**Hand-over after the customer visit: motorized walking toy robot**

The customer is a toy company with its own assembly lines and toy test bench. It wants a battery-driven, two-legged walking robot figure for children from 3 years up, sold in a window box. Volume is 200,000 a year.

The character is fixed: an armoured fighter with one glowing eye, an aerial on the left ear, a drill for a right hand and a fist on the left. Switched on, it walks straight ahead, swings its arms, turns its head and pulses its eye.

**Needs**
- At most 200 mm high with the arms down, 130 mm wide and 230 g with cells.
- Two AAA cells (IEC LR03, up to 10.5 x 44.5 mm), 3 V. At least 3 hours of walking on a set.
- 30 to 70 mm/s on fresh cells, on smooth indoor floors.
- It must not tip over on a surface tilted 5 degrees, however the arms are posed.
- Shoulders turn right round by hand and elbows bend 90 degrees. Both stay where they are put.
- A child will hold the legs while it runs. Nothing may break.
- Toy tests: 0.34 N m on an elbow and a 69 N pull on an arm or leg. Small pieces that can be gripped must also stay on at 69 N. A child spreading the legs gives 30 N sideways at a foot.
- The cells are shut in behind a door that needs a tool, and its screw stays with the door.
- Besides the on/off switch, shoppers need a "try me" button at the back.
- The line wants to run and check the walking mechanism before it is closed into the body.

**Cost**
The target is 6 US dollars ex works, packed. The customer has no preference on processes or suppliers.

---

**Staying upright without balancing**

A robot that lifts its feet must shift its weight over each one in turn. That takes a second motion and wide feet, and it falls when a child nudges it. I keep both feet on the floor and let them shuffle. Each foot stands on two rollers that turn forward only, so the foot going forward rolls while the other stands and pushes.

The leg is 85.5 mm from hip to ankle and the knee is rigid. A crank of 2.8 mm throw works a lever 23 mm above the hip, so the leg swings asin(2.8/23) = 7 degrees each way. The foot's stroke is 2 x 85.5 x sin 7 = 21 mm, and one crank turn gives about 42 mm of advance.

The ankle needs control. If it were fixed, 7 degrees over the 46.8 mm between rollers would lift one by 5.7 mm, and the rollers stand only 2.4 mm below the sole. If it were free, nothing would hold the body up. So a link as long as the leg runs 14 mm in front of it, from the gearbox to the foot, and keeps sole and body parallel. With the arms down, the weight falls between leg and link, which takes up the pivots' play in one direction.

Each roller has a 14-tooth ratchet between two soft tyres. A pawl lies on it by its own weight, which saves four small springs. One tooth is 2 mm at the tread, so up to 4 mm of each turn's advance can be lost.

**One motor, and where it fits**

Separate motors for legs, arms and head would cost more, so one 130-size motor drives everything. The lever hubs start 9.1 mm from the middle, which leaves 18.2 mm between the legs. Laid across, the motor's 25 mm can and 9 mm shaft need 34 mm. That would widen the 116 mm figure to 132, over the limit. Upright, the can is 15.1 mm across its flats and fits a gearbox 17.8 mm wide.

The cells could stand above or below the gearing. But motor and gears already make a column of about 65 mm, and another 48 mm would take the 178 mm figure past 200. They stand side by side in the back, behind the gearbox.

A worm would turn the drive through the right angle with fewer pieces. At about 30% efficiency it gives 0.55 mN m x 103 x 0.3 = 17 mN m, which is all that I allow for walking. A crown gear (8:24) and three spur stages (8:26) also make 103:1. At about 62% they give 35 mN m at the crank. A foot that drags instead of rolling asks for 0.8 x 0.95 N x 85.5 / 23 x 2.8 = 8 mN m. My estimate with arms, head and friction is 17 at most. At 8,000 rpm the crank makes 78 rpm.

**When a child holds the legs**

A stalled motor could put about 100 mN m on the crank, by estimate. A face clutch sits on the crankshaft, after all the gears, so it protects every tooth. Its spring presses with 6.5 N, rising to 7.4 N as the gear climbs the 45-degree ribs at 4.2 mm radius. With friction it slips near 7.4 x 4.2 x 1.6 = 50 mN m.

At dead centre a forced leg cannot turn the crank, so the clutch cannot help. There the lever meets a stop in the torso at 7.5 degrees, just past its stroke.

Sideways, 30 N at the ankle makes 30 x 85.5 = 2.6 N m at the hip. If the 4 mm steel axle carried all of it, it would see 410 MPa in its full section; a 3 mm one would see 970. Normalised C45 yields near 340 and cold-drawn above 500, so the axle must be ordered cold-drawn. The clips' grooves lie outside the levers, where it bends less. The axle runs through the gearbox into forks in the torso back, so the mouldings share the load.

**Arms and head from the same levers**

A pin on each leg lever swings a rocker at the shoulder about 10 degrees each way, against the leg on its side. A fork on the left rocker turns the head about 15 degrees, and ribs stop a forced head at 18. The head weighs a few grams on a plain collar and asks for next to nothing.

Each arm is held on its rocker by friction. A 15 N spring on two faces of about 3 mm radius holds about 24 mN m, while a 15 g arm at 30 mm asks for 4.4. The elbow has a 10 N spring and holds about 22 mN m. Its straight stop is a rib in the fork, running in a notch in the forearm's tongue. At 0.34 N m the rib takes 76 N on 4.8 mm², a pressure of 16 MPa; ABS yields near 42.

**Mouldings and materials**

At 200,000 a year every plastic piece that isn't bought is injection moulded. Most shells are ABS with walls of about 1.3 mm, which keeps the mass down, and about 1 degree of draft on most outer faces. Torso and head part front and back, the limbs left and right, so each half draws straight off its core. Screw bosses double as locating spigots.

Cost settles the colours. Shells are moulded in their colour, and only the trim, knee guards and eye rim are sprayed, as loose pieces. Foot, sole, roller, pawl and crank disc are the same on both sides.

Leg levers, links, rockers, crank discs and rollers are acetal, because they slide. The crown and output gears are PA6 and the other gears acetal, so only the mesh between second and third gear runs like on like. Aerial, drill and fist are softer PVC, since they stick out. The gearbox and the inner halves of the shoulders are polycarbonate, as ABS would give way there under a load that lasts.

**Bought parts and wires**

Motor, switches, LED, connectors, 2 mm steel pins, E-clips and 27 tapping screws of one diameter are bought. The 8,300 rpm winding must be agreed with the motor's supplier.

A small board carries the slide switch, with the demonstration button across it, a transistor and a resettable fuse. The motor's capacitor and diode, and the resistors for the transistor and the eye, aren't drawn or listed yet. The eye is a self-flashing LED. Its leads run through the hollow neck and down the torso front. Motor and eye have plugs of different series, so they cannot be swapped. No wire enters an arm or leg.

**Building and opening it**

Feet and legs are built first. Shafts are pressed into the right gearbox half, gears and motor go in, and the left half closes over them. The hip axle goes through, and an E-clip holds each leg on it. These works hold together and can be run on the bench. The torso front then lies face down as a nest for head, works and arms, and the back closes with four screws. The cell door hooks in at its foot and has one captive screw.

**Check against the brief**

- Size: met with the arms down, 178 mm high to the aerial's tip and 116 mm over the shoulders.
- Cells: met, as the bay of 22.4 x 47.8 mm takes two of 10.5 x 44.5 with their contacts.
- Mass: estimated at 192 g, to be weighed.
- Speed: on fresh cells about 8,000 / 103 = 78 rpm, and 38 to 42 mm a turn gives 49 to 55 mm/s; to be tested.
- Straight ahead: not shown, as the ratchets can lose up to 2 mm a turn on one side only; to be tested.
- Running time: 0.8 Ah / 0.17 A = 4.7 hours; to be tested.
- Tipping: I estimate 8.5 degrees backward with both arms straight back; to be tested. The free rollers can still let it roll forward down a slope.
- Posing: ranges met, with no stop at the shoulder and 90 degrees between the elbow's; holding to be tested as the faces wear.
- Held legs: clutch and stops provided; to be tested.
- Elbow, 0.34 N m: a pressure of 16 MPa on the straight stop; both stops are to be tested.
- Leg, 69 N: the highest bearing pressure I find is at the ankle pin in the foot's 1.25 mm walls, 34.5 / (2 x 1.25) = 14 MPa; to be tested.
- Arm, 69 N: in ABS I estimate 59 N for the left shoulder's inner half if the pull lasts, and a child could pull an arm off. So the inner halves of both shoulders are polycarbonate, which yields near 60 MPa: 59 x 60 / 42 = 84 N. Both yields are short-term ones, so creep must still be worked out, here and at the gearbox. A short pull is to be tested, and a lasting one too.
- Foot, 30 N sideways: in ABS I estimate 23 N for the right gearbox half if the load lasts, and a child could break the hips. A thicker gearbox wall would widen them, so both gearbox halves are polycarbonate: 23 x 60 / 42 = 33 N. On an estimate that is too close to 30 to count as met: ribs round the hip bosses or a glass-filled grade must be worked out. Pressed shafts and screws can crack that plastic in time, so their holes are eased for it. The shafts' are 1.99 mm, which a 2.00 mm pin stretches by 0.5% where 1.98 would give 1%. An m6 pin may measure 2.008 and give 0.9%, so a closer tolerance must be agreed. The screws' are 2.0 mm at the mouth, where ABS has 1.8. This is to be tested along with the short and the lasting load.
- Small pieces: ear cap and aerial are trapped by flanges, still to be pulled at 69 N, as the aerial's is soft. The cemented trim, eye rim, fist and knee guards, and the stretched-on tyres, are to be tested.
- Door, captive screw, button and bench run: met.
- Cost: not costed, so the 6 dollars stay open until moulds, pieces and assembly are priced. One motor, colour in the plastic, shared pieces and a single screw diameter serve it.

Two smaller weak spots remain. Play of 0.1 mm in each of the link's two pivots, 0.15 in the hip and 0.08 in the ankle, over 14 mm, leaves about 1.8 degrees of free pitch. And the gate marks on roller, third gear and cell door must be trimmed close, as they have only 0.15 to 0.3 mm of room.

design.py (build123d, millimetres) builds the pieces and their assembly, and ends with product, the parts list, where each made piece names the folder of its shop programs. Its other words: bodies: what moves as one, the first standing still; joins: how the copies of a body hold; joints: a tree, each at 0 in the pose drawn; stops: copies that meet at the end of a range; loops: pins that close a linkage; couples: gears, screws, belts and cables; followers: pushed along until they touch; rolls: how it runs on the floor; cables: drawn only; order: each copy with the way it comes from, and how far; show: about six seconds of the product at work; along: threaded on before the wire is fixed; yearly: how many are made in a year; spec: the ratings, loads, sizes and flows of such a product; turn: leaves its place by turning; drives: what moves each axis. Part 1 of 4:

FILE: design.py
"""Walking toy robot: one motor swings both legs, both arms and the head; ratchet rollers turn the shuffle into a walk.

The robot faces -y and +x is its own left. Trunk, head and legs are drawn with z as the height above the floor,
the arms about their shoulder and elbow, and wheels about their own axis.
Outlines are (y, z) seen along x, (x, z) seen along y and (x, y) seen along z; a third number rounds that corner.
Rows of a sculpted body are (z, from, to across the pull, from, to along the pull, fullness).
"""

import cmath
import math
from bisect import bisect
from functools import cache
from itertools import accumulate
from typing import NamedTuple

from build123d import *


class Coil(NamedTuple):
    wire: float
    outer: float
    coils: int  # active ones
    free: float
    fitted: float


class Connector(NamedTuple):
    pitch: float
    half: float  # of the socket's width
    back: float
    front: float
    high: float
    tails: float  # behind its back
    mouth: tuple  # half width, floor and heights
    plug_end: float


# ---------------------------------------------------------------- mouldings and screws
WALL = 1.3
DRAFT = 1.0
CORE_DRAFT, PIN_DRAFT = 0.7, 0.55
BOND = 0.04  # cement line under the trim
GROOVE, GROOVE_DEPTH = 0.6, 0.3  # panel lines
FRONT, BACK = -1, 1
LEFT, RIGHT = 1, -1
OUTER, INNER = 1, -1  # halves of a left limb
SCREW_D, SCREW_HEAD_D, SCREW_HEAD_H = 2.3, 4.4, 1.9
SCREW_LONG, SCREW_SHORT = 8, 6
PILOT_D, CLEAR_D, BOSS_D, WELL_D = 1.8, 2.5, 4.4, 4.9
SPIGOT = 1.0  # a screw boss reaches this far into the other half
SCREW_SEAT = SPIGOT + WALL  # from the seam to the screw's head
DOWEL_D, DOWEL_L, POST_D = 1.6, 2.0, 3.6
LEAD_IN = 0.3
PLAY = 0.2  # running fits in mouldings, on the diameter

# ---------------------------------------------------------------- axes
HIP, ANKLE = (2, 104), (2, 18.5)
LINK_OFFSET = -14  # the levelling link stands in front of the leg's pivots: the weight lies between the two and keeps all four pins bearing one way
LINK_TOP, LINK_FOOT = (HIP[0] + LINK_OFFSET, HIP[1]), (ANKLE[0] + LINK_OFFSET, ANKLE[1])
SHOULDER = (0, 133)
ARM_X = 42.4
ELBOW = (-11.5, -29.5)  # from the shoulder
FOREARM_DIP = {RIGHT: 35, LEFT: 20}  # degrees below level
ELBOW_RANGE = 90
THIGH_X, SHIN_X, FOOT_X = 20.5, 23, 25

# ---------------------------------------------------------------- torso: rows are z, half width, front, back, fullness
CHEST = [(118.6, 24.6, -21.4, 12.6, 4), (120.6, 27.2, -24.8, 15, 4), (124, 27.7, -25.8, 16, 4), (128, 27.8, -25.8, 16, 4), (134, 27.8, -24.4, 16, 4),
         (140, 27.7, -21.8, 15.4, 4), (143.2, 26.8, -19.4, 14.4, 4), (146, 21.8, -15.4, 12.4, 3.6), (147.8, 14.5, -10.5, 9, 3.2)]
WAIST = [(96, 21, -20.8, 12, 3), (108, 21.2, -21, 12.6, 3.3), (114, 21.4, -21.2, 13, 3.6), (120, 26, -22.7, 13.6, 3.6), (124, 26, -22.8, 13.6, 3.4)]
PELVIS = [(67, 25, -19.6, 14.6, 3.4), (80, 25, -21.2, 14.6, 3.4), (90, 25.6, -22.4, 14.6, 3.2), (99, 25.6, -23, 14.6, 3), (106, 23.2, -22.4, 14, 3), (110, 22, -22, 13.6, 3)]
PELVIS_EDGE = [(7.6, 70.6), (9.4, 72.6), (9.6, 87, 5), (13.6, 92.6), (23, 99), (29, 99.6), (29, 107.2), (21, 106.8), (14, 102, 12), (6, 99.6, 12)]  # half of it
CROTCH_ROOM = [(7, 71.9), (8.1, 73.1), (8.2, 87.9), (29, 87.9), (29, 105.9), (21.4, 105.5), (14.6, 100.9), (6, 98.3)]
WAIST_FOOT = [(30, 90), (30, 104), (21, 104), (13, 98.6)]  # the waist ends on this line, inside the pelvis
WAIST_LINES = [[(16.6, 117.6), (19.6, 115.9), (23, 114.6)], [(14.6, 104.4), (19, 107.8), (23, 109)]]  # the crease under the chest, and the belt
BELLY = [(103, 6.6, -21.6, 0, 3.6), (108, 8.6, -22.6, 0, 3.8), (114, 11.2, -23.9, 0, 4.4), (119, 11.7, -24.3, 0, 4.4), (124, 11.7, -24.3, 0, 4.4)]
BELLY_ROOT = -16
ARM_SEAT_X, ARM_SEAT_Z = 29, (121.4, 143.2)
NECK_SEAT = [(10.9, 145), (15, 149.5)]  # half of it
BIB = [(4.5, 136.2), (5.4, 140.6), (8.4, 143.6), (12.6, 146.8)]  # half of the sunk panel under the chin
BIB_FLOOR = ((0, -23, 136), (0, -0.7, 0.72))  # a point on it, and the way it faces
STERNUM = (3.9, 120.2, 123.3, -26.7)  # half width, z, z, front
STRAP = [(-25.2, 143.4), (-21, 128), (-12.4, 129.4), (-16.2, 146)]
STRAP_TOP = ((-19, -24.1, 135), (-0.14, -0.9, 0.41))
STRAP_PAD = ((-18.6, 125), (-12.8, 126.2), 6.6, -28.6)  # ends, width, front
CARTRIDGES = [(-20.3, 139.6), (-19, 135), (-17.7, 130.4)]
CARTRIDGE_L, CARTRIDGE_D, CARTRIDGE_TILT = 8.2, 3.2, 17
DIAL, DIAL_FRONT = (18, 126.8), -27.2
DIAL_MOUNT = [(18.7, 133), (24.4, 127.2), (23, 122), (15, 120.9), (12, 128.1)]
SHOULDER_OVAL = ((16.6, 143.8), (21, 142.8), 4.2)
HIP_DISCS, HIP_DISC_D = [(-7.1, 95.6), (7.1, 95.6)], 6.6
PELVIS_SLOT = [(0.8, 74.2), (0.4, 93.4), (1.3, 94.2), (2.6, 97.7)]  # half of it
PELVIS_SLASH = [(11.6, 96.4), (19.6, 100.2), (18.8, 102.4)]
CHEST_PLATE = {LEFT: [(2.3, 127.5), (5, 133), (16.6, 139.8, 1), (19.8, 139.8, 1), (25.8, 135.5), (25.8, 126.6), (18.7, 133.6), (11.5, 128.2), (14.4, 121), (4.1, 123.5)],
               RIGHT: [(-2.3, 127.5), (-4.8, 132.8), (-14.1, 138.4), (-12.1, 129.9), (-9.1, 129.6, 2.6), (-8.4, 123.3, 2.6), (-21.8, 120.9, 2.8), (-22.6, 127.4, 1),
                       (-21.6, 128.6), (-23.9, 137.3), (-25.9, 135.6), (-25.9, 122.4, 2), (-22.6, 119.7, 2), (-12.5, 120.2), (-4.1, 123.5)]}
PLATE_T, PLATE_BACK = 1.2, -19.4
PLATE_PEGS = {LEFT: [(7.6, 128, -25.8), (17, 136.6, -22.6)], RIGHT: [(-5.6, 127.6, -25.8), (-10.6, 133.4, -24.5)]}  # x, z and y of the face under it
BELLY_PLATE = [(4.8, 106.8, 1.5), (6.6, 112), (7.3, 117.2), (4.4, 119.8)]  # half of it
BELLY_BUTTON, BELLY_BUTTON_D, BELLY_PEGS = (0, 116.6), 6.2, [(0, 109, -22.8)]
HOSE = [(15.1, 118.2), (13.9, 110.4), (13, 106.8), (10.4, 104.4), (6.6, 103.6)]  # one side, from the chest down
HOSE_D, HOSE_RIB_D, HOSE_RIBS, MANIFOLD_D = 4.4, 3.7, 8, 5.4
HOSE_PEGS = [(-4.7, 103.6, -22.6), (4.7, 103.6, -22.6)]
TRIM_PEG_D, TRIM_PEG_L = 1.8, 1.7
TORSO_SCREWS = [(-22, 140.8), (22, 140.8), (-17.7, 112.6), (17.7, 112.6)]

# ---------------------------------------------------------------- cell bay and switches
CELL_D, CELL_L = 10.3, 44.3  # AAA, IEC LR03
CELL_X, CELL_Y = 5.6, 13.1
CELL_SPRING = Coil(wire=0.3, outer=3.8, coils=3, free=6, fitted=2.25)  # within the 4.3 minus terminal of IEC LR03; 1.7 to 2.6 N on cells from 43.3 to 44.5 long
BAY_HALF, BAY_Z, BAY_FLOOR, BAY_MOUTH = 11.2, (91.5, 139.3), 7.8, 18.5
HUMP, HUMP_Y = [(8.4, 83, 1), (8.8, 88.2), (13.5, 89.6, 1), (13.5, 141.4, 2), (6, 145, 2)], BAY_MOUTH + WALL  # half of it
DOOR, DOOR_GAP = [(12.1, 91.2, 1), (12.1, 141, 2), (5.6, 144.6, 2)], 0.15  # half of it; it lies flush in a rebate
DOOR_TABS, DOOR_TAB_HALF, DOOR_TAB_ROOT, DOOR_HOOK, DOOR_SWING = (-4.4, 4.4), 2.2, 90.3, 1.7, 10
DOOR_RIBS, DOOR_RIB_Z = [(-10.2, 16.9), (0, 15.4), (10.2, 16.9)], (96, 135)  # x and edge, beside and between the cells
DOOR_SCREW, RETAINER = (0, 142.2), (4, 0.5)
CONTACT_T, CONTACT_SLOT, CONTACT_BEND, CONTACT_BEND_R = 0.2, 0.5, 21, 1
CONTACT_H, CONTACT_TAIL = 9, 3.8  # the tail stands 2.6 clear of the bay, for the iron
CONTACT_TONGUE_HALF, CONTACT_TONGUE_Y = 2, (7.6, 4.9)  # root and tip; it stays under the bay's ribs, so a reversed cell finds no contact
BOARD_HALF, BOARD_Z, BOARD_Y, BOARD_T, BOARD_CORNER = 7.6, (72.4, 89.6), 8.4, 1.0, 1.5
SLIDE_AT, BUTTON_AT, BOARD_SCREW = (-4.8, 78.6), (3.2, 77.9), (-4.5, 86.1)
BOARD_PROP_X, BOARD_PROP_Z, BOARD_GUIDES_Z = (5.2, 6.8), (72.4, 73.9), (75.2, 85.6)
SLIDE_SIZE, SLIDE_TRAVEL, SLIDE_PINS, SLIDE_LEGS = (8.6, 4.4, 4.5), 2, (-2, 0, 2), (-4.1, 4.1)
BUTTON_LEGS = (4, 2.25)
TRANSISTOR_AT, FUSE_AT = (2.3, 84.7), (2.3, 87.4)  # on the board's back, above the button
LEAD_HOLES = {"cell +": (1, 7.3), "cell -": (-5.6, 7.3)}
SOCKETS = {"motor": (-1.1, 76.5), "eye": (4.7, 77.8)}  # on the board's front, mouths up; of two series, so that the leads cannot be swapped
CONNECTORS = {"motor": Connector(pitch=1, half=2, back=-1.7, front=2.6, high=2.9, tails=0.7, mouth=(1.5, -0.4, 0.55, 2.35), plug_end=4.6),  # JST SH, 2 ways
              "eye": Connector(pitch=0.8, half=1.9, back=-1.4, front=1.3, high=1.75, tails=0.2, mouth=(1.2, -0.7, 0.25, 1.5), plug_end=2.5)}  # JST SUR, 2 ways

# ---------------------------------------------------------------- head
HELMET = [(151.4, 9.8, -10.6, 9, 2.4), (153, 11, -11.6, 10.2, 2.4), (158, 11.7, -12, 11, 2.4), (164, 11.6, -12, 11, 2.4), (167, 10.6, -11.4, 9.8, 2.4),
          (169.4, 7.6, -9, 7, 2.3), (170.8, 2.6, -3.6, 2, 2.2)]
BROW = [(163.8, 9.4, -14.8, 0, 1.8), (165, 10.4, -15.8, 0, 1.8), (166.4, 10.1, -15, 0, 1.8), (168.4, 8.2, -12.2, 0, 1.9), (170.2, 3.8, -7, 0, 2)]
BROW_SLOTS = [[(x, 164.2), (x, 165.8)] for x in (-2.4, 0, 2.4)]
BROW_CREASE = [(3.9, 166), (7.6, 167.7)]
CREST = [(165, 3.4, -14.6, 4, 2.4), (168, 4, -13.8, 8, 2.4), (170, 3.6, -10.8, 7.6, 2.4), (171.4, 1.6, -4, 2.6, 2.2)]
JAW = [(148.4, 4.8, -14, 0, 2.2), (150.2, 6.8, -14.2, 0, 2), (153, 9, -13.4, 0, 2), (156, 9, -11, 0, 2)]
COLLAR = {FRONT: [(0, 9.9), (-4, 9.4), (-7.6, 7.8), (-10, 5.6), (-11, 3.8)], BACK: [(0, 9.9), (3, 9.2), (5.6, 7.4), (7.2, 4.6)]}  # y, half width
COLLAR_Z = (145.4, 153)
CHIN = (4.2, 148.6, -13.6)  # half width, top, front
GRILLE, GRILLE_BARS = (3.7, 148.7, 151.9, -15.1), 5  # half width, z, z, front
CHEEK_BAR = [(8.9, 161.8), (8.9, 157), (6.6, 153), (4, 151), (3.6, 152.8), (6, 155.2), (7, 158), (7, 162)]
CHEEK_WINDOW = [(7.7, 157.6), (8.3, 157.6), (8.3, 160), (7.7, 160)]
COLLAR_BLOCK = (10.3, 147.6, 150.2, -3.4)  # half width over both, z, z, front
TEMPLE_LINE = [(6.4, 162.4), (8.4, 163.5), (12.5, 163.9)]
EYE, EYE_SEAT, EYE_RIM_D, LENS_D, LENS_SEAT = (0, 158.4), -12, 9.8, 5.2, -10
EYE_RIM_H, IRIS_LEAVES, LENS_H = 2.6, 6, 4.9
LENS_FLANGE, LED_D = (7.2, 1), 3
EAR, EAR_BOSS_D, EAR_CAP_D, EAR_PEG_D = (0, 157.8), 10.4, 7.8, 3
EAR_CAP_H, EAR_GROOVES, EAR_GROOVE_TILT = 2.5, (-0.2, 1.4), 35
EAR_FLANGE_D, EAR_POCKET_D, EAR_WALL = 5.2, 7.4, 1.5
EAR_SEAT = {RIGHT: 14.2, LEFT: 12.4}
AERIAL = [(-3, 157.8, 6), (0.6, 152.6, 2.4), (6, 158, 6), (11.4, 170), (14.4, 173.6), (19, 177, 0.6), (12.8, 178.1, 0.6), (10, 173.4), (5.4, 169.4), (0, 165, 6)]
AERIAL_RIBS = [((5.4, 170), (10.6, 168)), ((7.6, 172.2), (12, 170.2))]
AERIAL_NECK_D, AERIAL_FLANGE = 4.4, (6.6, 1.5)  # trapped in the helmet's seam, so that it cannot be pulled or twisted off
AERIAL_FLANGE_X = EAR_SEAT[LEFT] - EAR_WALL - PLAY
HEAD_SCREW, HEAD_DOWELS, HEAD_DOWEL_PLAY = (0, 165), [(-6.4, 151), (6.4, 151)], 0.15
NECK_D, NECK_BORE, NECK_END, NECK_FLATS = 7.4, 4.1, 140.4, 6.2
LEAD_SLEEVE = (2, 4, 5)  # bore, diameter and length

# ---------------------------------------------------------------- arms (drawn as left ones about the shoulder; the right one is mirrored)
ARM_FACE = -13.2  # against the torso
ARM_HUB_D = {RIGHT: 17, LEFT: 15}
ARM_DECK = {RIGHT: -9.6, LEFT: -7.7}  # underside of the shoulder block
BARREL, BARREL_D, BARREL_HALF, BOSS_DISC_D, BOSS_DISC_HALF = (0, 1.4), 22, 12.6, 16, 14.8  # the right shoulder's round armour
RIGHT_BLOCK = {OUTER: [(0, [(-9, 12.6, 3), (9, 12, 4), (9, -9.6, 3), (-9, -9.6, 3)]), (8.4, [(-8.2, 11.2, 2.5), (8.6, 9, 3), (7.8, -9.3, 3), (-8.4, -8.4, 2.5)]),
                       (15.2, [(-6.4, 8.6, 1), (7.2, 3.4, 1), (4.4, -6.8, 1), (-7, -2.2, 1)])],
               INNER: [(0, [(-9, 12.6, 3), (9, 12, 4), (9, -9.6, 3), (-9, -9.6, 3)]), (-9, [(-8.6, 12, 3), (8.6, 11.6, 4), (8.6, -9.4, 3), (-8.6, -9.4, 3)]),
                       (-12.2, [(-7.2, 10.8, 3), (7.2, 10.4, 3), (7.2, -8.8, 3), (-7.2, -8.8, 3)])]}
VENTS = [((5, 2.4), (-4.6, 6.1)), ((4.2, -0.6), (-4.9, 2.9)), ((3.3, -3.7), (-5.1, -0.4))]
LEFT_DRUM = [(-11.6, -7.7, 3), (12.8, -7.7, 3), (12.8, 13, 8), (-11.6, 13, 8)]
LEFT_DRUM_HALF, LEFT_BAND_HALF = 7.2, 4.4
LEFT_BAND = [(-12.6, -2.6, 1), (0, -2.6), (0, 13.9, 1), (-7, 13.9, 5), (-12.6, 8, 5)]
LEFT_BAND_RIBS = [(-12.1, 6.4), (-11.1, 9.2)]
LEFT_CAP = [(5, [(-9.6, -7, 2), (9.6, -7, 2), (9.6, 11.6, 6), (-9.6, 11.6, 6)]), (12.6, [(-8.4, -6.6, 2), (8.4, -6.6, 2), (8.4, 7.4, 4), (-8.4, 7.4, 4)])]
LEFT_CAP_PLATE = ([(-6, -0.6, 2), (-3.6, -5.4, 1.6), (3.6, -5.4, 1.6), (6, -0.6, 2), (6, 5.8, 2), (-6, 5.8, 2)], 16.4)
BLOCK_SCREW, BLOCK_DOWEL = (9.2, 1.4), (-8.6, 1.4)
ARM_TENON_Y, ARM_TENON_H, ARM_TENON_HALF, ARM_PIN_D = (-5.6, 3.4), 6.4, 4.4, 2.6
UPPER_ARM = {RIGHT: [(-31, -15, -7, -5.6, 5.6, 2.4), (-26, -15, -4, -6.6, 6.6, 2.4), (-21, -14, -0.6, -7.6, 7.6, 2.3), (-15, -13.8, 4, -8.6, 9.2, 2.3), (-8, -13.4, 7.4, -9.3, 11, 2.3)],
             LEFT: [(-31, -15, -7, -5.6, 5.6, 2.4), (-26, -15, -4, -6.8, 6.8, 2.4), (-21, -14.2, 0.4, -8, 8, 2.3), (-14, -13.4, 4.6, -8.7, 8.7, 2.3), (-6, -12, 8.6, -9.4, 9.4, 2.3)]}
ARM_RINGS, RING_TILT = [(-10.2, -13.6, 7.6, 10.2, 2.3), (-14.8, -14.6, 5.6, 9.8, 2.1), (-19.2, -15.2, 2.8, 9.1, 2.1)], 7  # left: z, front, back, half width, half height
ARM_PADS = {RIGHT: [(((-1.4, -11.6), (-4.6, -14.6)), 3.2, 11.4), (((2.4, -11.6), (-1.2, -15.6)), 3, 10.8), (((-5.4, -11.4), (-7.6, -13)), 2.8, 10.6), (((-3.4, -17.6), (-6.4, -18.4)), 2.4, 9.2),
                    (((-8.4, -11.1), (-9.3, -12.6)), 2.3, 9.9), (((-10.3, -11.1), (-10.7, -11.8)), 2.2, 8.8)],
            LEFT: [(((-3, -11.6), (-4.4, -14.8)), 7, 12.4)]}  # ends, width, how far out
FORK_D, FORK_HALF, FORK_DISC_D = 13.2, 7.3, 8.8
TONGUE_D, TONGUE_HALF = 10, 2.2
ELBOW_SPRING = Coil(wire=0.6, outer=6.6, coils=2, free=7, fitted=3.6)  # 10 N: the forearm slips at about 22 mN m, and its weight asks for 3
ELBOW_BOSS_END = -TONGUE_HALF - 0.5  # the screw draws the inner cheek onto it
ELBOW_PAD_D = 7.4  # the inner cheek's friction face, and the floor of the notch in the tongue's rim
ELBOW_RIB, NOTCH_OVERRUN = (105, 135), 5  # the stop in that notch, in degrees from the straight forearm, and the room left behind it
DRUM = [(4.4, -7.2), (9.4, -8.2), (11.6, -9.8, 0.7), (11.2, -10.6), (12.3, -11.2, 0.6), (12.4, -12.8, 0.9), (11.5, -13.5), (12.4, -14.2, 0.9), (12.4, -16.6, 0.9), (11.5, -17.3),
        (12.3, -18, 0.8), (11.9, -21, 1.4), (10.2, -21.4)]
DRUM_BORE = 21
DRUM_SCREW, DRUM_DOWEL = (3.4, -12.8), (-6, -13)
DRILL_STEPS = [(-19.8, 8.2, -30, 7.6), (-30.6, 6.2, -37, 5.7), (-37.5, 4.6, -43, 4.2), (-43.4, 3.6, -50.5, 3.1)]  # z, radius, z, radius
DRILL_RIBS, DRILL_RIB_H, DRILL_FLANGE = 6, 1.1, (20.6, -18.5)
LEFT_FOREARM = [(6.6, -6.6, 0.1, -5.8, 5.8, 3), (9, -10.6, 2.6, -8.2, 8.4, 3.2), (13, -12.8, 4.2, -9.4, 10.4, 3.4), (19, -14.4, 3.6, -9, 12, 3.6), (24, -15.6, 1, -8.2, 12.6, 3.8),
                (27.4, -16, -1.7, -7.8, 12.4, 4)]  # rows forward from the elbow: underside, top, inner, outer
FOREARM_PLATES = [([(-12, 2), (-13, 5.6, 0.8), (-21, 5, 4), (-28.6, 1.6, 0.6), (-28.6, -0.8, 0.6), (-24, -2)], 5.6), ([(-22, 2), (-30.4, 0.6, 0.6), (-30.4, -1.4, 0.6), (-24, -1.4)], 4.6)]  # with half widths
FOREARM_CUFF, CUFF_X = [(-23.4, -1), (-26.9, -2.4), (-26.9, -16.6), (-23.4, -16.4)], (-8.4, 11)
FOREARM_RIBS = [[(-11, -0.4), (-16, -1), (-21.6, -3.2)], [(-14.6, -3.4), (-15.4, -8.6), (-21.6, -11.4)], [(-17.6, -5), (-21.8, -6.8)], [(-18, -7.5), (-21.6, -9.1)],
                [(-11.4, -2.6), (-12, -8.2)]]
FOREARM_DOWELS = [(-14, -0.6), (-17, -9.6)]
WRIST, WRIST_Y, WRIST_PEG_D = (0, -11), -27, 6
FIST_X, FIST_Z, FIST_FRONT, FINGERS = (-6.6, 9), (-20.6, -5.2), -37.4, 4
GRIP_SOCKET = (0.6, 5.6, -35, -31)  # x and y of the rectangular hole for a weapon

# ---------------------------------------------------------------- legs (the left one; rows are z, front, back, inner, outer, fullness)
THIGH = [(57, -13.8, 2, 14.6, 29.8, 3.4), (63, -13.8, 2.2, 13.6, 30, 3.2), (67, -15.2, 3.8, 11.8, 30.3, 3), (71, -18.2, 5, 10.8, 30.5, 3), (76, -19.8, 6, 10.4, 30.4, 3.2),
         (82, -20.2, 6.6, 10.3, 29.7, 3.4), (87, -20, 7, 10.6, 29.2, 3.2), (92, -18.4, 7.2, 13.6, 27.8, 2.9), (95.6, -13.4, 7.1, 16.4, 25.2, 2.7), (98.4, -8, 4, 18, 22.8, 2.4)]
THIGH_LINES = {OUTER: [[(-24, 86.5), (10, 86.5)], [(-8, 85.6), (-8, 76), (-11, 70), (-9, 64)], [(-9.4, 70.6), (3, 70.6)]],
               INNER: [[(-24, 86.5), (-11, 86.5)], [(-16.6, 85.6), (-16.6, 80), (-17.8, 76.6), (-17, 73)], [(-9, 63), (5, 63)], [(-3, 65.6), (6, 66.4)], [(-3, 68), (7, 68.8)]]}
THIGH_SCREWS, THIGH_POST_D, THIGH_WINDOW = [(-2.2, 83.5), (-2.2, 73.7)], 5.8, (-15.5, 88)  # the window's front and sill
TENON = [(-12, 51, 1), (0.4, 51, 1), (0.4, 59.4), (-12, 59.4)]  # the thigh's end inside the shin
TENON_X, TENON_PIN, KEY_D = (17.4, 27), (-8.4, 54), 3
KNEE_TOP = 58.5
SHIN = [(7, -8, 10.6, 12.4, 37.4, 4.4), (13, -17, 14.8, 12.3, 37.5, 4.4), (20, -21.6, 15, 12.4, 37.2, 3.8), (27, -22, 14.6, 13, 35.8, 3.4), (33, -21.4, 13.4, 13.8, 34, 3.3),
        (37, -21, 10.4, 14.6, 32.6, 3.1), (40.6, -20.8, 3.8, 15.8, 30.8, 2.9), (46, -20.8, 2.8, 15.4, 30.8, 3.1), (52, -20.8, 3, 14.6, 31.4, 3.3), (61, -20.8, 3, 14, 32, 3.4)]
CALF = [(44.4, -8.4, 1.6, 16, 30, 2.8), (45.6, -11.6, 4.8, 13.4, 32.6, 2.9), (51, -12.8, 7, 12, 34, 3), (56, -13, 6.4, 12.4, 33.6, 3), (60.5, -11.6, 3.6, 14.6, 31.6, 2.8)]
SKIRT = [(-26, 27.8), (-20, 27.5), (-17, 24.4, 4), (-14.2, 19), (-6.5, 10, 5), (4, 9, 7), (11.5, 13.3, 5), (18, 19.4)]  # the shin's lower edge
GUARD_SEAT = (-18.6, 41.5)
SHIN_RIBS, SHIN_RIB_HALF = [(27.9, 32, -24), (32.4, 36.6, -23.2), (37, 41.2, -22.4)], 5.2  # z, z, front
HEEL_BUMPS, HEEL_BUMP_D = [(7.6, 31, 11.8), (8.6, 21.2, 13.6)], 7  # y, z, tip from the foot's middle
SHIN_LINES = [[(-24, 38.8), (-16, 41.4), (-11.6, 44.4)], [(2.6, 36.4), (8, 34.8), (15, 34.8)]]
CALF_LINES = [[(-3, z), (9, z + 6)] for z in (46.6, 49.2, 51.8)]
CALF_DIMPLE = ((-4.4, 53.4), (-6.8, 51.2), 1.8)  # ends, width
PISTONS = [((-8.2, 38), (-8.2, 45.4), 3.2, 10.2), ((-8.2, 33), (-8.2, 39), 2.4, 10.8), ((-4, 38.4), (-4, 45.4), 2.2, 9.4), ((0, 38), (0, 45.8), 1.8, 8.8)]  # ends, width, how far from the seam
PISTON_KNUCKLE = [(-11.8, 29.6, 0.8), (-8.6, 28.2, 0.8), (-5, 29.4, 0.8), (-5, 32.6, 0.8), (-8, 34.8, 0.8), (-11.6, 33.4, 0.8)]
PISTON_STRUT, STRUT_W = [(-3.4, 32.6), (-2.8, 26), (-15, 24.4)], 1.8
SHIN_DOWELS, SHIN_DOWEL_PLAY = [(-16, 37), (8.6, 26), (0, 30)], 0.18
GUARD_TONGUE, GUARD_BOSS = (47, 53, 2.2), 4.6  # z, z and half width; how far the screw boss reaches
GUARD = {RIGHT: [(41.8, -23, -13, -5, 5, 3.4), (47, -25.6, -12, -6.2, 6.2, 3.4), (56, -27, -12, -6.8, 6.8, 3.2), (63, -27.6, -12, -6.4, 6.4, 3.2), (66, -26.6, -12, -6, 6, 3.2),
                 (67.6, -23.6, -13, -5.2, 5.2, 3)],
         LEFT: [(41.8, -22.6, -13, -5.2, 5.2, 3.6), (47, -24, -11, -6.4, 6.4, 3.6), (54, -24.6, -10, -6.9, 6.9, 3.4), (62, -24.6, -10, -6.6, 6.6, 3.2), (68, -23.2, -11, -5.8, 5.8, 3),
                (70.4, -20.8, -13, -4.8, 4.8, 2.8)]}
GUARD_BACK = [(-14.1, 64), (-15.7, 67), (-19, 71.2)]  # against the thigh
GUARD_DISC, GUARD_DISC_D, GUARD_DISC_HALF = {RIGHT: (-21.8, 62.8), LEFT: (-18, 63.6)}, 7.4, 8.4
GUARD_ROLLS, GUARD_ROLL_D = [(-26.2, 57.6), (-25.2, 50)], 5.4  # on the right knee
GUARD_STEPS, GUARD_STEP_HALF = {RIGHT: [(-26.8, 65), (-25.8, 66.4), (-24.2, 67.2)], LEFT: [(-23.4, 69.9), (-22, 70.4), (-20.5, 70.4)]}, {RIGHT: 5, LEFT: 3.9}
GUARD_RIDGE = [(-23, 50.6), (-26, 51.2, 0.6), (-26.6, 61, 30), (-24.4, 70.6, 2.5), (-20, 70.9), (-20.4, 62)]  # on the left knee
GUARD_BAND = [(-21.4, 42.4), (-23, 42.4, 0.4), (-24.7, 48, 8), (-25.4, 61, 30), (-23.4, 69.4, 2), (-20.6, 69.6), (-21.4, 62)]  # under that ridge, and wider

# ---------------------------------------------------------------- feet (x from the foot's middle; half outlines)
SOLE, SOLE_Z = [(10.2, -42.6, 2.5), (15, -35, 5), (15, 8, 10), (10.6, 21.8, 2.5)], (2.4, 6.7)
FOOT = [(9.2, -41.4, 2.4), (13.7, -34.2, 5), (13.7, 7.4, 10), (10, 20.9, 2.5)]
TOE, TOE_SLOPE = (-39.8, 13.4), 17  # front edge of the foot's sloping top
FOOT_TOP = [(7.8, 0, 2.4), (12, 7, 5), (11.8, 46, 10), (8.6, 55, 4)]  # in that slope, from the toe
VALLEY = [(-30, 29), (-23.6, 24.4), (-16.4, 18.2, 6), (-7.2, 8.2, 5), (3.6, 7.6, 7), (11.4, 10.4, 5), (15, 12.4, 3), (23, 12.4), (23, 34), (-30, 34)]  # the skirt swings in it
ANKLE_HALF = 8
INSTEP = [(6.7, [(7, -30), (10.5, -20), (10.5, 12), (7, 18.4)]), (10.6, [(7, -29), (10.3, -19), (10.1, 8.4), (5, 17)]), (12.2, [(6, -28), (ANKLE_HALF, -19), (ANKLE_HALF, 6.4), (2.4, 13)]),
          (22, [(3.6, -21), (ANKLE_HALF - 0.2, -15.6), (ANKLE_HALF - 0.2, 5), (5.6, 7)])]
VAMP = [(14.8, [(5.4, -34.6, 2.4), (11, -26, 6), (10.6, -16.6, 1.6)]), (22.2, [(3.8, -26.2, 2), (6.6, -21.6, 3), (6.8, -17, 1.6)])]  # no overhang at the sides
VAMP_DOME = [(23.4, [(2.8, -23.6, 2), (4.8, -20.6, 2), (5, -17.4, 1.2)]), (24, [(1.4, -21.2, 1), (2.4, -20, 1), (2.4, -18.2, 0.6)])]
TOE_RECESS, VAMP_RECESS = (4.6, -38.4, -34.9), (2.6, -31.8, -28)  # half width, y, y
HEEL_BOSS, HEEL_BOSS_D, HEEL_BOSS_TOP = (11.6, 12), 3.4, 9.8
FOOT_SCREWS = [(0, -22), (0, -4)]
ROLLERS_Y, ROLLER_D, ROLLER_HALF, TYRE_RIBS = (-31.6, 15.2), 9, 8.5, 3
TYRE_STRETCH = 0.45  # on the diameter of the hub
TYRE_ROOM = 0.6  # over the rear tyres, which swell on the hub and rise in the axle's play
RATCHET_TEETH, RATCHET_D, RATCHET_ROOT_D, RATCHET_HALF, ROLLER_HUB_D = 14, 7.8, 6.2, 1.5, 5.2
RATCHET_PHASE = 98  # where the pawl catches
PAWL_PIVOT, PAWL_HUB_D, PAWL_HALF, FINGER_HALF = (-7.05, 0.3), 4.3, 7.6, 0.8  # from the roller's axis
PAWL_STOP_Z, PAWL_STOP_Y = 10.85, (-1, 1.6)  # y from the roller's axis; an upturned pawl opens no further than its weight brings it back from
ROLLER_FLOAT = 0.15  # of rollers and pawls, each way: the finger stays 0.4 clear of the tyres
PIN_D, AXLE_L, PAWL_PIN_L, ANKLE_PIN_L, LINK_PIN_L = 2, 22, 20, 20, 18
PIN_ROOM = 0.3  # at each end of a seat, for the longest pin of ISO 2338

# ---------------------------------------------------------------- drive
MOTOR_Y, MOTOR_Z = -6, 100.5  # axis and front face
DC_MOTOR_D, DC_MOTOR_FLATS, DC_MOTOR_BODY, DC_MOTOR_CAP, DC_MOTOR_TABS = 20.1, 15.1, 25, 5, 3  # size 130
DC_MOTOR_BOSS, DC_MOTOR_BOSS_H, DC_MOTOR_SHAFT_L = 6.1, 1.6, 9
MOTOR_TAB_Y = DC_MOTOR_D * 0.33
MOTOR_FLOAT = 0.2  # under its end cap, for the tolerance of its length
MODULE, OUTPUT_MODULE, PRESSURE_ANGLE, SHIFT, BACKLASH = 0.5, 0.6, 20, 0.3, 0.1
PINION_TEETH, CROWN_TEETH, WHEEL_TEETH = 8, 24, 26  # 3 x 3.25 x 3.25 x 3.25 = 103 : 1
PINION_ADDENDUM, PINION_Z, PINION_L = 1.25, 104, 4.5  # the addendum in modules
CROWN_Z, CROWN_RADII, CROWN_X = 112.5, (5.9, 7.1), (1.65, 2.75, 3.95)  # x of its tips, its roots and its back
CROWN_ENDS, CROWN_HUB_D, CROWN_FLOAT = (-3.2, 6.6), 4, 0.05  # x of its pinion's end and its hub's; the long bore keeps it square
SECOND_BEARING = 138  # from the crown's shaft
SECOND_X, THIRD_X, END_FLOAT = (1.1, -0.9, -7.55), (-7.4, -5.4, -1.2), 0.15  # x of the wheel's two faces and the pinion's end
OUTPUT_X, CLUTCH_D, CLUTCH_X, SLEEVE_D = (-5, -1.8), 10.4, (-5.1, -3.35), 5.4
CLUTCH_RIBS, CLUTCH_RIB_H, CLUTCH_RIB_TOP, CLUTCH_RADII = 6, 0.5, 0.5, (3.4, 5)  # flanks at 45 degrees
CLUTCH_SPRING = Coil(wire=0.6, outer=7, coils=3, free=9, fitted=5.1)  # 6.5 N, 7.4 N on the ribs' tops: it slips at about 50 mN m either way
COLLAR_D, COLLAR_X = 7.2, (OUTPUT_X[1] + CLUTCH_SPRING.fitted, -CLUTCH_X[0])
SHAFT_D, SHAFT_L, SHAFT_CHAMFER, FREE_BORE = 2, 20, 0.2, 2.1
PRESSED_BORE, PUSHED_BORE = 1.94, 1.98  # in acetal; in ABS, which bears less strain, for pins that are shut in at both ends
EASED_BORE, EASED_PILOT_D = 1.99, 2.0  # for shafts and screws in the gearbox's polycarbonate, which can crack in time under strain
SHAFT_POCKET, SHAFT_GRIP, FUNNEL = 10.4, 2.6, 0.5  # x of the pockets' floors: room for the longest pin of ISO 2338
CRANK_RISE, CRANK_BEARING, THROW = 23, 106, 2.8  # from the hip: the legs swing 7 degrees each way
CRANK_SQUARE, CRANK_SQUARE_BORE, CRANKSHAFT_L, CRANK_BORE_END = 2.5, 2.44, 21.6, 11
CRANK_DISC_D, CRANK_DISC_X, CRANK_PIN_D, JOURNAL_D = 10.6, (10.1, 11.9), 4.4, 5.6
CLOSE_PLAY = 0.1  # on the diameter, where play would open a mesh or let the body rock
GEARBOX_FRONT, GEARBOX_NOSE, GEARBOX_BACK, GEARBOX_FOOT = -17.5, -22.9, 5.9, 88.5
GEARBOX = [(GEARBOX_FRONT, GEARBOX_FOOT), (GEARBOX_BACK, GEARBOX_FOOT), (GEARBOX_BACK, 136, 6), (-5.6, 136, 1), (-8.8, 138.8, 3), (-13.6, 138.8, 3), (GEARBOX_NOSE, 130.6, 6),
           (GEARBOX_NOSE, 123, 6), (-18.5, 108.5), (-18.5, 105), (GEARBOX_FRONT, 102)]
GEARBOX_HALF, GEARBOX_WALL = 8.9, 1.2
GEARBOX_SCREWS = {(-14.8, 108.1): 180, (2.3, 117.5): 0, (-11, 135.2): 90}  # and the way to the wall that each post is tied to
MOTOR_FRAME_HALF, MOTOR_FRAME_BACK = 7.3, -1.6
LEAD_D, LEAD_BEND_R, LEAD_WAY = 0.7, 2.4, 1.2  # 30 AWG; half of the way for the eye's leads
EYE_LEAD_D = 0.4  # 32 AWG, which the JST SUR plug takes
HIP_AXLE_D, HIP_AXLE_L, HIP_BOSS_D, HIP_BOSS_X = 4, 43, 6.4, 5.5
CLIP_D, CLIP_GROOVE_D, CLIP_T, CLIP_X = 7, 3.2, 0.6, 18.25  # DIN 6799
CLIP_GROOVE_X = (CLIP_X, CLIP_X + CLIP_T + 0.05)
HIP_SEAT_X, HIP_SEAT_Z = (19.1, 20.9), (100.4, 108)  # the torso's forks round the axle's ends
HIP_STOP, STOP_Y, STOP_Z = 7.5, (-13.6, 6.2), (121, 127.5)  # a forced leg lays its lever against the torso here, just past its stroke
LEVER_X, LEVER_HUB_D, LEVER_HUB_X, LEVER_TOP = (12.1, 13.9), 8, (9.1, 18.1), 30
LEVER_T = LEVER_X[1] - LEVER_X[0]
LEVER_SEAT = THIGH_X - LEVER_T  # the tail's web, between the thigh's bosses
LEVER_TAIL = [(HIP[1], -1.6, 5.6, 9.4, 17.8, LEVER_X[0], 2.2), (99, -6, 4.4, 9.6, 18.1, LEVER_X[0], 2.2), (91, -7.4, 3, 12.6, 23.4, LEVER_SEAT, 1.8),
              (87, -7.4, 3, 14.4, 24.4, LEVER_SEAT, 1.6), (70.2, -7.4, 3, 17.6, 21.6, LEVER_SEAT, 1.6)]  # an H section: z, front, back, inner, outer, web, thickness of the flanges
STUB_D, STUB_SHOULDER_D, STUB_END = 4, 5.2, 16.6  # the link's pivot
LINK_T, LINK_EYE_D, LINK_EYE_X, LINK_HUB_D, LINK_HUB_HALF = 2, 6.8, (11.5, 14.5), 5, 6.2
LINK_LEAN = [(LINK_EYE_X[0], 100), (27, 22.5)]  # x of its inner face and z, where it leaves the eye and the hub
LINK = [(-14.8, LINK_TOP[1]), (-14.8, 75, 6), (-10.3, 62.5, 6), (-10.3, 48.5, 6), (-14.2, 26, 6), (-14.2, LINK_FOOT[1]), (-9.8, LINK_FOOT[1]), (-9.8, 23, 6), (-3.4, 44, 6),
        (-3.4, 62.5, 3), (-8, 68, 1), (-8, 96, 6), (-9.2, LINK_TOP[1])]
ARM_DRIVE, ARM_DRIVE_D = (1, 121.3), 3  # the leg lever's pin that swings the arm
ROCKER_X, ROCKER_FLANGE_D, ROCKER_SHAFT_D, ROCKER_SPIGOT_D = (14.3, 16.3), 12, 7.6, 5
THRUST_RIB, THRUST_HALF, ARM_BEARING_X = 1.4, 5.3, (19.5, 20.7)  # the rib that takes a pull on the arm, and half its height; the rib opposite
ARM_SLIDE = 2.7  # an arm is laid in so far out, then pushed onto the lever's pin
NECK_KNOB_X, NECK_KNOB_D, PRONG_D, PRONG_Z, PRONG_END = 6.2, 3, 2.4, 141.8, 5.2  # the head turns 15 degrees each way
NECK_FORK = [(2.2, 139.4), (2.2, 142.4), (4.9, 142.4, 0.9), (4.9, 137.6, 0.9)]  # half of the channel that backs the prongs
NECK_TAIL, NECK_STOP = (8.3, 3.2), (6.5, 7.9, 4)  # length and width; the ribs' x, x and y, which stop a forced head at 18 degrees
HUB_WALL, ARM_WASHER = 1.8, (2.7, 8, 0.8)
SHOULDER_SPRING = Coil(wire=0.7, outer=6.8, coils=2, free=6.8, fitted=4)  # 15 N: the arm slips at about 24 mN m, and its weight asks for 4
SPIGOT_END = ARM_X + ARM_FACE + HUB_WALL + SHOULDER_SPRING.fitted


# ================================================================ modelling aids
def spot(axis, u, v, w):
    """The point (u, v) of an outline that is seen along that axis, at depth w."""
    return Vector({"x": (w, u, v), "y": (u, w, v), "z": (u, v, w)}[axis])


def polar(centre, radius, degrees):
    point = complex(*centre) + cmath.rect(radius, math.radians(degrees))
    return point.real, point.imag


def bearing(a, b):
    return math.degrees(math.atan2(b[1] - a[1], b[0] - a[0]))


def oblong(u0, u1, v0, v1, radius=0):
    return [(u0, v0, radius), (u1, v0, radius), (u1, v1, radius), (u0, v1, radius)]


def bar(a, b, width, radius=None):
    """An outline round the line from a to b, with round ends unless a corner radius is given."""
    along = cmath.rect(width / 2, math.radians(bearing(a, b)))
    corners = [complex(*a) - along * (1 + 1j), complex(*b) + along * (1 - 1j), complex(*b) + along * (1 + 1j), complex(*a) - along * (1 - 1j)]
    return [(p.real, p.imag, 0.46 * width if radius is None else radius) for p in corners]


def flipped(points):
    return [(-u, *rest) for u, *rest in reversed(points)]


def both(points):
    """A symmetric outline from its half."""
    return list(points) + flipped(points)


def outline(axis, points, w, grow=0.0):
    """The closed wire through the points at depth w, offset outward by grow."""
    corners = [complex(*p[:2]) for p in points]
    sense = math.copysign(1, sum((a.conjugate() * b).imag for a, b in zip(corners, corners[1:] + corners[:1])))
    runs = []
    for k, corner in enumerate(corners):
        come, go = corner - corners[k - 1], corners[(k + 1) % len(corners)] - corner
        come, go = come / abs(come), go / abs(go)
        turn = cmath.phase(go / come)
        corner += -1j * sense * grow * (come + go) / (1 + math.cos(turn))
        run = [corner]
        if len(points[k]) > 2 and points[k][2]:
            radius = max(points[k][2] + grow * sense * math.copysign(1, turn), 0.1)
            reach, inward = radius * math.tan(abs(turn) / 2), (go - come) / abs(go - come)
            run = [corner - come * reach, corner + inward * radius * (1 / math.cos(turn / 2) - 1), corner + go * reach]
        runs.append([spot(axis, p.real, p.imag, w) for p in run])
    edges = []
    for run, following in zip(runs, runs[1:] + runs[:1]):
        if len(run) == 3:
            edges.append(Edge.make_three_point_arc(*run))
        edges.append(Edge.make_line(run[-1], following[0]))
    return Wire(edges)


def profile(points):
    """A sketch of an outline."""
    return Face(outline("z", points, 0))


def layers(axis, *levels):
    """A faceted solid through (depth, outline) or (depth, outline, grow)."""
    return Solid.make_loft([outline(axis, points, w, *grow) for w, points, *grow in levels], ruled=True)


def capped(wall, crown):
    """A solid with straight sides through the first wires, and a rounded edge through the others."""
    sides, edge = Solid.make_loft(wall, ruled=True), Solid.make_loft([wall[-1], *crown])
    joint = Face(wall[-1]).center()
    faces = [face for solid in (sides, edge) for face in solid.faces().sort_by(lambda f: (f.center() - joint).length)[1:]]
    return Solid(Shell(faces)).fix()


def slab(axis, points, w0, w1, draft=DRAFT, edge=0.0, grow=0.0):
    """The outline raised from w0 to w1. It narrows by the draft (widens, if that is negative), and its far edge is eased."""
    way, lean = math.copysign(1, w1 - w0), math.tan(math.radians(draft)) * abs(w1 - w0)
    if not lean and not edge:
        return Solid.extrude(Face(outline(axis, points, w0, grow)), spot(axis, 0, 0, w1 - w0))
    steps = [(1, 0), (0.3, 0.3), (0, 1)] if edge > 0.45 else [(1, 0), (0, 1)] if edge else [(0, 0)]
    wires = [outline(axis, points, w0, grow), *(outline(axis, points, w1 - way * edge * down, grow - lean - edge * inward) for down, inward in steps)]
    return capped(wires[:2], wires[2:]) if edge > 0.45 else Solid.make_loft(wires, ruled=True)


def turned(axis, centre, section):
    """A solid of revolution about that axis through the centre, from its section (radius, depth)."""
    face = Face(outline("y", section, 0)).rotate(Axis.Z, 40)
    return Solid.revolve(face, 360, Axis.Z).moved(Plane(spot(axis, *centre, 0), z_dir=spot(axis, 0, 0, 1)).location)

def half_turned(axis, centre, section, toward):
    """The half of such a solid that lies toward that direction."""
    along = spot(axis, 0, 0, 1)
    place = Plane(spot(axis, *centre, 0), x_dir=Vector(toward).cross(along), z_dir=along).location
    return Solid.revolve(Face(outline("y", section, 0)), 180, Axis.Z).moved(place)


def peg(axis, centre, d, w0, w1, draft=CORE_DRAFT, edge=0.0):
    """A round post, d across at w0, that narrows toward w1 and has a rounded tip."""
    tip = d / 2 - math.tan(math.radians(draft)) * abs(w1 - w0)
    return turned(axis, centre, [(0, w0), (d / 2, w0), (tip, w1, edge), (0, w1)])


def hole(axis, centre, d, w0, w1):
    return peg(axis, centre, d, w0, w1, 0)


def lines(axis, paths, w0, w1, width=GROOVE):
    """Narrow blades along open paths, for panel lines."""
    blades = []
    for path in paths:
        points = [complex(*p) for p in path]
        ways = [(b - a) / abs(b - a) for a, b in zip(points, points[1:])]
        across = [1j * width / 2 * (a + b) / (1 + (b / a).real) for a, b in zip(ways[:1] + ways, ways + ways[-1:])]
        edge = [p + n for p, n in zip(points, across)] + [p - n for p, n in zip(points, across)][::-1]
        blades.append(slab(axis, [(p.real, p.imag) for p in edge], w0, w1, 0))
    return blades


def spaced(rows, count):
    """Rows at even steps, on curves that pass through the given ones and never overshoot them."""
    steps = [math.hypot(b[0] - a[0], max(abs(v - u) for u, v in zip(a[1:5], b[1:5]))) for a, b in zip(rows, rows[1:])]
    rates = [[(v - u) / h for u, v in zip(a, b)] for a, b, h in zip(rows, rows[1:], steps)]
    slopes = [rates[0], *([2 * p * q / (p + q) if p * q > 0 else 0 for p, q in zip(a, b)] for a, b in zip(rates, rates[1:])), rates[-1]]
    starts, out = [0, *accumulate(steps)], []
    for i in range(count):
        s = starts[-1] * i / (count - 1)
        k = min(bisect(starts, s) - 1, len(steps) - 1)
        t, h = (s - starts[k]) / steps[k], steps[k]
        out.append([(1 + 2 * t) * (1 - t) ** 2 * a + t * (1 - t) ** 2 * h * p + t * t * (3 - 2 * t) * b + t * t * (t - 1) * h * q
                    for a, b, p, q in zip(rows[k], rows[k + 1], slopes[k], slopes[k + 1])])
    return out


def shrunk(rows, wall):
    """The rows of the surface that lies one wall further in (further out, if the wall is negative)."""
    fine, out, way = spaced(rows, 300), [], math.copysign(1, wall)
    low, high = rows[0][0], rows[-1][0]
    for row in spaced(rows, 16):
        z = low + wall + (row[0] - low) * (high - low - 2 * wall) / (high - low)
        near = [(r, way * math.sqrt(max(wall ** 2 - (r[0] - z) ** 2, 0))) for r in fine if abs(r[0] - z) <= abs(wall) + 0.1]
        inner, outer = (max, min) if wall > 0 else (min, max)
        out.append([z, *(inner(r[i] + d for r, d in near) if i % 2 else outer(r[i] - d for r, d in near) for i in range(1, 5)), row[5]])
    return out


def body(axis, rows, side, wall=0.0, seam=0.0):
    """One half of a smooth body through the rows, drafted from the seam along that axis. With a wall: the room inside it, which reaches past the seam."""
    rows = spaced(shrunk(rows, wall) if wall else rows, 18)
    base, wires = seam - side * 0.4 * (wall > 0), []
    for k, (z, u0, u1, w0, w1, fullness) in enumerate(rows):
        before, after = rows[max(k - 1, 0)], rows[min(k + 1, len(rows) - 1)]
        steep = min(math.hypot(1, max(abs(after[i] - before[i]) for i in (1, 2)) / (after[0] - before[0])), 4)
        crown, middle = (w0, w1)[side > 0], (u0 + u1) / 2
        handle = (2 ** (-1 / fullness) - 0.5) / 0.375
        rise = (crown - base) * handle
        lean = abs(rise) * math.tan(math.radians(1.5 * DRAFT)) * steep
        quarters = [[(u, base), (u + math.copysign(lean, middle - u), base + rise), (middle + (u - middle) * handle, crown), (middle, crown)] for u in (u0, u1)]
        edges = [Edge.make_bezier(*(spot(axis, u, z, w) for u, w in poles)) for poles in (quarters[0], quarters[1][::-1])]
        wires.append(Wire([*edges, Edge.make_line(spot(axis, u1, z, base), spot(axis, u0, z, base))]))
    faces = sorted(Solid.make_loft(wires).faces(), key=lambda f: abs(f.center().dot(spot(axis, 0, 0, 1)) - base))
    return Solid(Shell([Face(faces[0].outer_wire()), *faces[1:]])).fix()


def centred(rows):
    """Rows (z, half width, from, to, fullness) of a body that is symmetric across the pull."""
    return [(z, -half, half, *rest) for z, half, *rest in rows]


def clipped(tools, bound, keep=True):
    """What lies inside the bound (or outside it) of each tool."""
    return [solid for tool in tools for solid in ((tool & bound) if keep else (tool - bound)).solids()]


class Moulding(NamedTuple):
    """A shell as its mould forms it: the cavity shapes the outside and the core the inside; pegs stand past the seam."""
    axis: str
    seam: float
    side: int
    outside: Part
    inside: Part
    pegs: tuple = ()

    def mirrored(self):
        sign = -1 if self.axis == "x" else 1
        outside, inside, *pegs = (shape.mirror(Plane.YZ) for shape in (self.outside, self.inside, *self.pegs))
        return Moulding(self.axis, sign * self.seam, sign * self.side, outside, inside, tuple(pegs))


def seam_plane(axis, seam, side):
    return Plane(spot(axis, 0, 0, seam), z_dir=spot(axis, 0, 0, side))


def shell(moulding):
    with BuildPart() as piece:
        add(moulding.outside)
        add(moulding.inside, mode=Mode.SUBTRACT)
        if moulding.pegs:
            add(moulding.pegs)
    return piece.part


def screw_wells(axis, places, seam, side, reach):
    """Counterbores that take the screws' heads down to their seats."""
    return [peg(axis, at, WELL_D, seam + side * SCREW_SEAT, seam + side * reach, -CORE_DRAFT) for at in places]


def screw_tubes(axis, places, seam, side, reach):
    """The walls round those wells, each with a socket for the other half's boss and the screw's hole."""
    far, socket = seam + side * reach, BOSS_D / 2 + 0.05
    tube = WELL_D / 2 + 1
    section = [(socket, seam), (tube, seam), (tube + reach * math.tan(math.radians(CORE_DRAFT)), far), (CLEAR_D / 2, far), (CLEAR_D / 2, seam + side * SPIGOT), (socket, seam + side * SPIGOT)]
    return [turned(axis, at, section) for at in places]


def sockets(axis, places, seam, side, play=CLOSE_PLAY):
    return [hole(axis, at, BOSS_D + play, seam - side, seam + side * SPIGOT) for at in places]


def narrowed(d, depth):
    """The radius of a cored hole at that depth."""
    return d / 2 - abs(depth) * math.tan(math.radians(PIN_DRAFT))


def posts(axis, places, seam, side, reach, d=BOSS_D, bore=PILOT_D, depth=SCREW_LONG - 1.4):
    """Bosses from the wall to the seam, with a blind hole."""
    far, floor = seam + side * reach, seam + side * depth
    root = d / 2 + reach * math.tan(math.radians(CORE_DRAFT))
    section = [(bore / 2, seam), (d / 2, seam), (root, far), (0, far), (0, floor), (narrowed(bore, depth), floor)] if bore else [(0, seam), (d / 2, seam), (root, far), (0, far)]
    return [turned(axis, at, section) for at in places]


def spigots(axis, places, seam, side, long=SPIGOT):
    """The ends of the screw bosses that enter the other half, with a lead-in."""
    tip = seam - side * long
    return tuple(turned(axis, at, [(PILOT_D / 2, seam), (BOSS_D / 2, seam), (BOSS_D / 2, tip + side * 0.3), (BOSS_D / 2 - 0.3, tip), (PILOT_D / 2, tip)]) for at in places)


def dowels(axis, places, seam, side):
    return tuple(peg(axis, at, DOWEL_D, seam, seam - side * DOWEL_L, 0, 0.3) for at in places)


def dowel_posts(axis, places, seam, side, reach, socket, play=0.09):
    return posts(axis, places, seam, side, reach, POST_D, (DOWEL_D + play) * socket, DOWEL_L + 0.6)


# ================================================================ torso
def chest(side, wall=0.0):
    return body("y", centred(CHEST), side, wall)


def waist(side, wall=0.0):
    return body("y", centred(WAIST), side, wall)


def pelvis(side, wall=0.0):
    return body("y", centred(PELVIS), side, wall)


def belly(wall=0.0):
    return body("y", centred(BELLY), FRONT, wall, BELLY_ROOT)


def neck_seat(side, grow=0.0):
    return slab("y", both(NECK_SEAT), -side, side * 30, -DRAFT, grow=grow)


def behind(face, wall=0.0):
    """All that lies behind a flat face."""
    point, normal = Vector(face[0]), Vector(face[1]).normalized()
    return Solid.extrude(Face.make_rect(80, 80, Plane(point - normal * wall, z_dir=normal)), normal * -20)


def torso_blank(side):
    """Chest, waist and pelvis, with the flats under the arms and the seat of the neck."""
    with BuildPart() as blank:
        add(pelvis(side) & slab("y", both(PELVIS_EDGE), -side, side * 30))
        grooves = clipped(lines("y", [*WAIST_LINES, *map(flipped, WAIST_LINES)], -side, side * 30), waist(side, GROOVE_DEPTH), keep=False)
        add(waist(side).cut(slab("y", both(WAIST_FOOT), -side, side * 30, 0), *grooves))
        add(chest(side))
        add(slab("y", oblong(-ARM_SEAT_X, ARM_SEAT_X, *ARM_SEAT_Z, 2), 0, side * 11, 2, 1.2))
        add(neck_seat(side), mode=Mode.SUBTRACT)
    return blank.part


def rib(hand, xs, zs, y0, y1):
    """A rib of the torso on that hand's side, from its edge at y0 to the wall."""
    return slab("y", oblong(*sorted(hand * x for x in xs), *zs), y0, y1, -0.5)


def torso_room(side, hollows=()):
    """The room in a half of the torso and behind its ornaments, with the bearings of the neck and the shoulders, and the neck's stop.
    In the back, a rib that is boxed in to the side wall takes a pull on the arm; the front's stands further out, so that the arm can be slid in."""
    far, thrust = side * 30, ROCKER_X[1] + 0.25
    low, high = SHOULDER[1] - THRUST_HALF, SHOULDER[1] + THRUST_HALF
    with BuildPart() as room:
        add(pelvis(side, WALL) & slab("y", both(CROTCH_ROOM), -side, far))
        add(waist(side, WALL))
        add(chest(side, WALL))
        for hollow in hollows:
            add(hollow)
        add(neck_seat(side, WALL), mode=Mode.SUBTRACT)
        for hand in (LEFT, RIGHT):
            if side == FRONT:
                add(rib(hand, ARM_BEARING_X, (low, high - 1.2), 0, far), mode=Mode.SUBTRACT)
            else:
                add(rib(hand, (thrust, thrust + THRUST_RIB), (low, high), 0, far), mode=Mode.SUBTRACT)
                add([rib(hand, (thrust, ARM_SEAT_X), (z, z + 1.2), 0, far) for z in (low, high - 1.2)], mode=Mode.SUBTRACT)
            add(hole("x", SHOULDER, ROCKER_SHAFT_D + PLAY, hand * ROCKER_X[1], hand * (ARM_SEAT_X + 1)))
        add(slab("y", oblong(-NECK_STOP[1], -NECK_STOP[0], NECK_END + 0.8, COLLAR_Z[0]), side * NECK_STOP[2], far, -0.6), mode=Mode.SUBTRACT)
        add(hole("z", (0, 0), NECK_D + PLAY, NECK_END, COLLAR_Z[0] + 1))
    return room.part


def cradle(hand, face, z, reach):
    """A rib that the gearbox's front lies on, with a flared cheek; the eye's leads run down between the two."""
    half = GEARBOX_HALF + 0.05
    return rib(hand, (LEAD_WAY, reach), (z, z + 1.1), face + 3.4, -28) - slab("y", oblong(-half, half, z - 2, z + 3), face - 0.05, face + 4, -10)


def trim_holes():
    places = [*PLATE_PEGS[LEFT], *PLATE_PEGS[RIGHT], *BELLY_PEGS, *HOSE_PEGS, *((*at, strap_point(at).Y) for at in CARTRIDGES)]
    return [hole("y", (x, z), TRIM_PEG_D + 0.1, y + TRIM_PEG_L + 0.4, -32) for x, z, y in places]
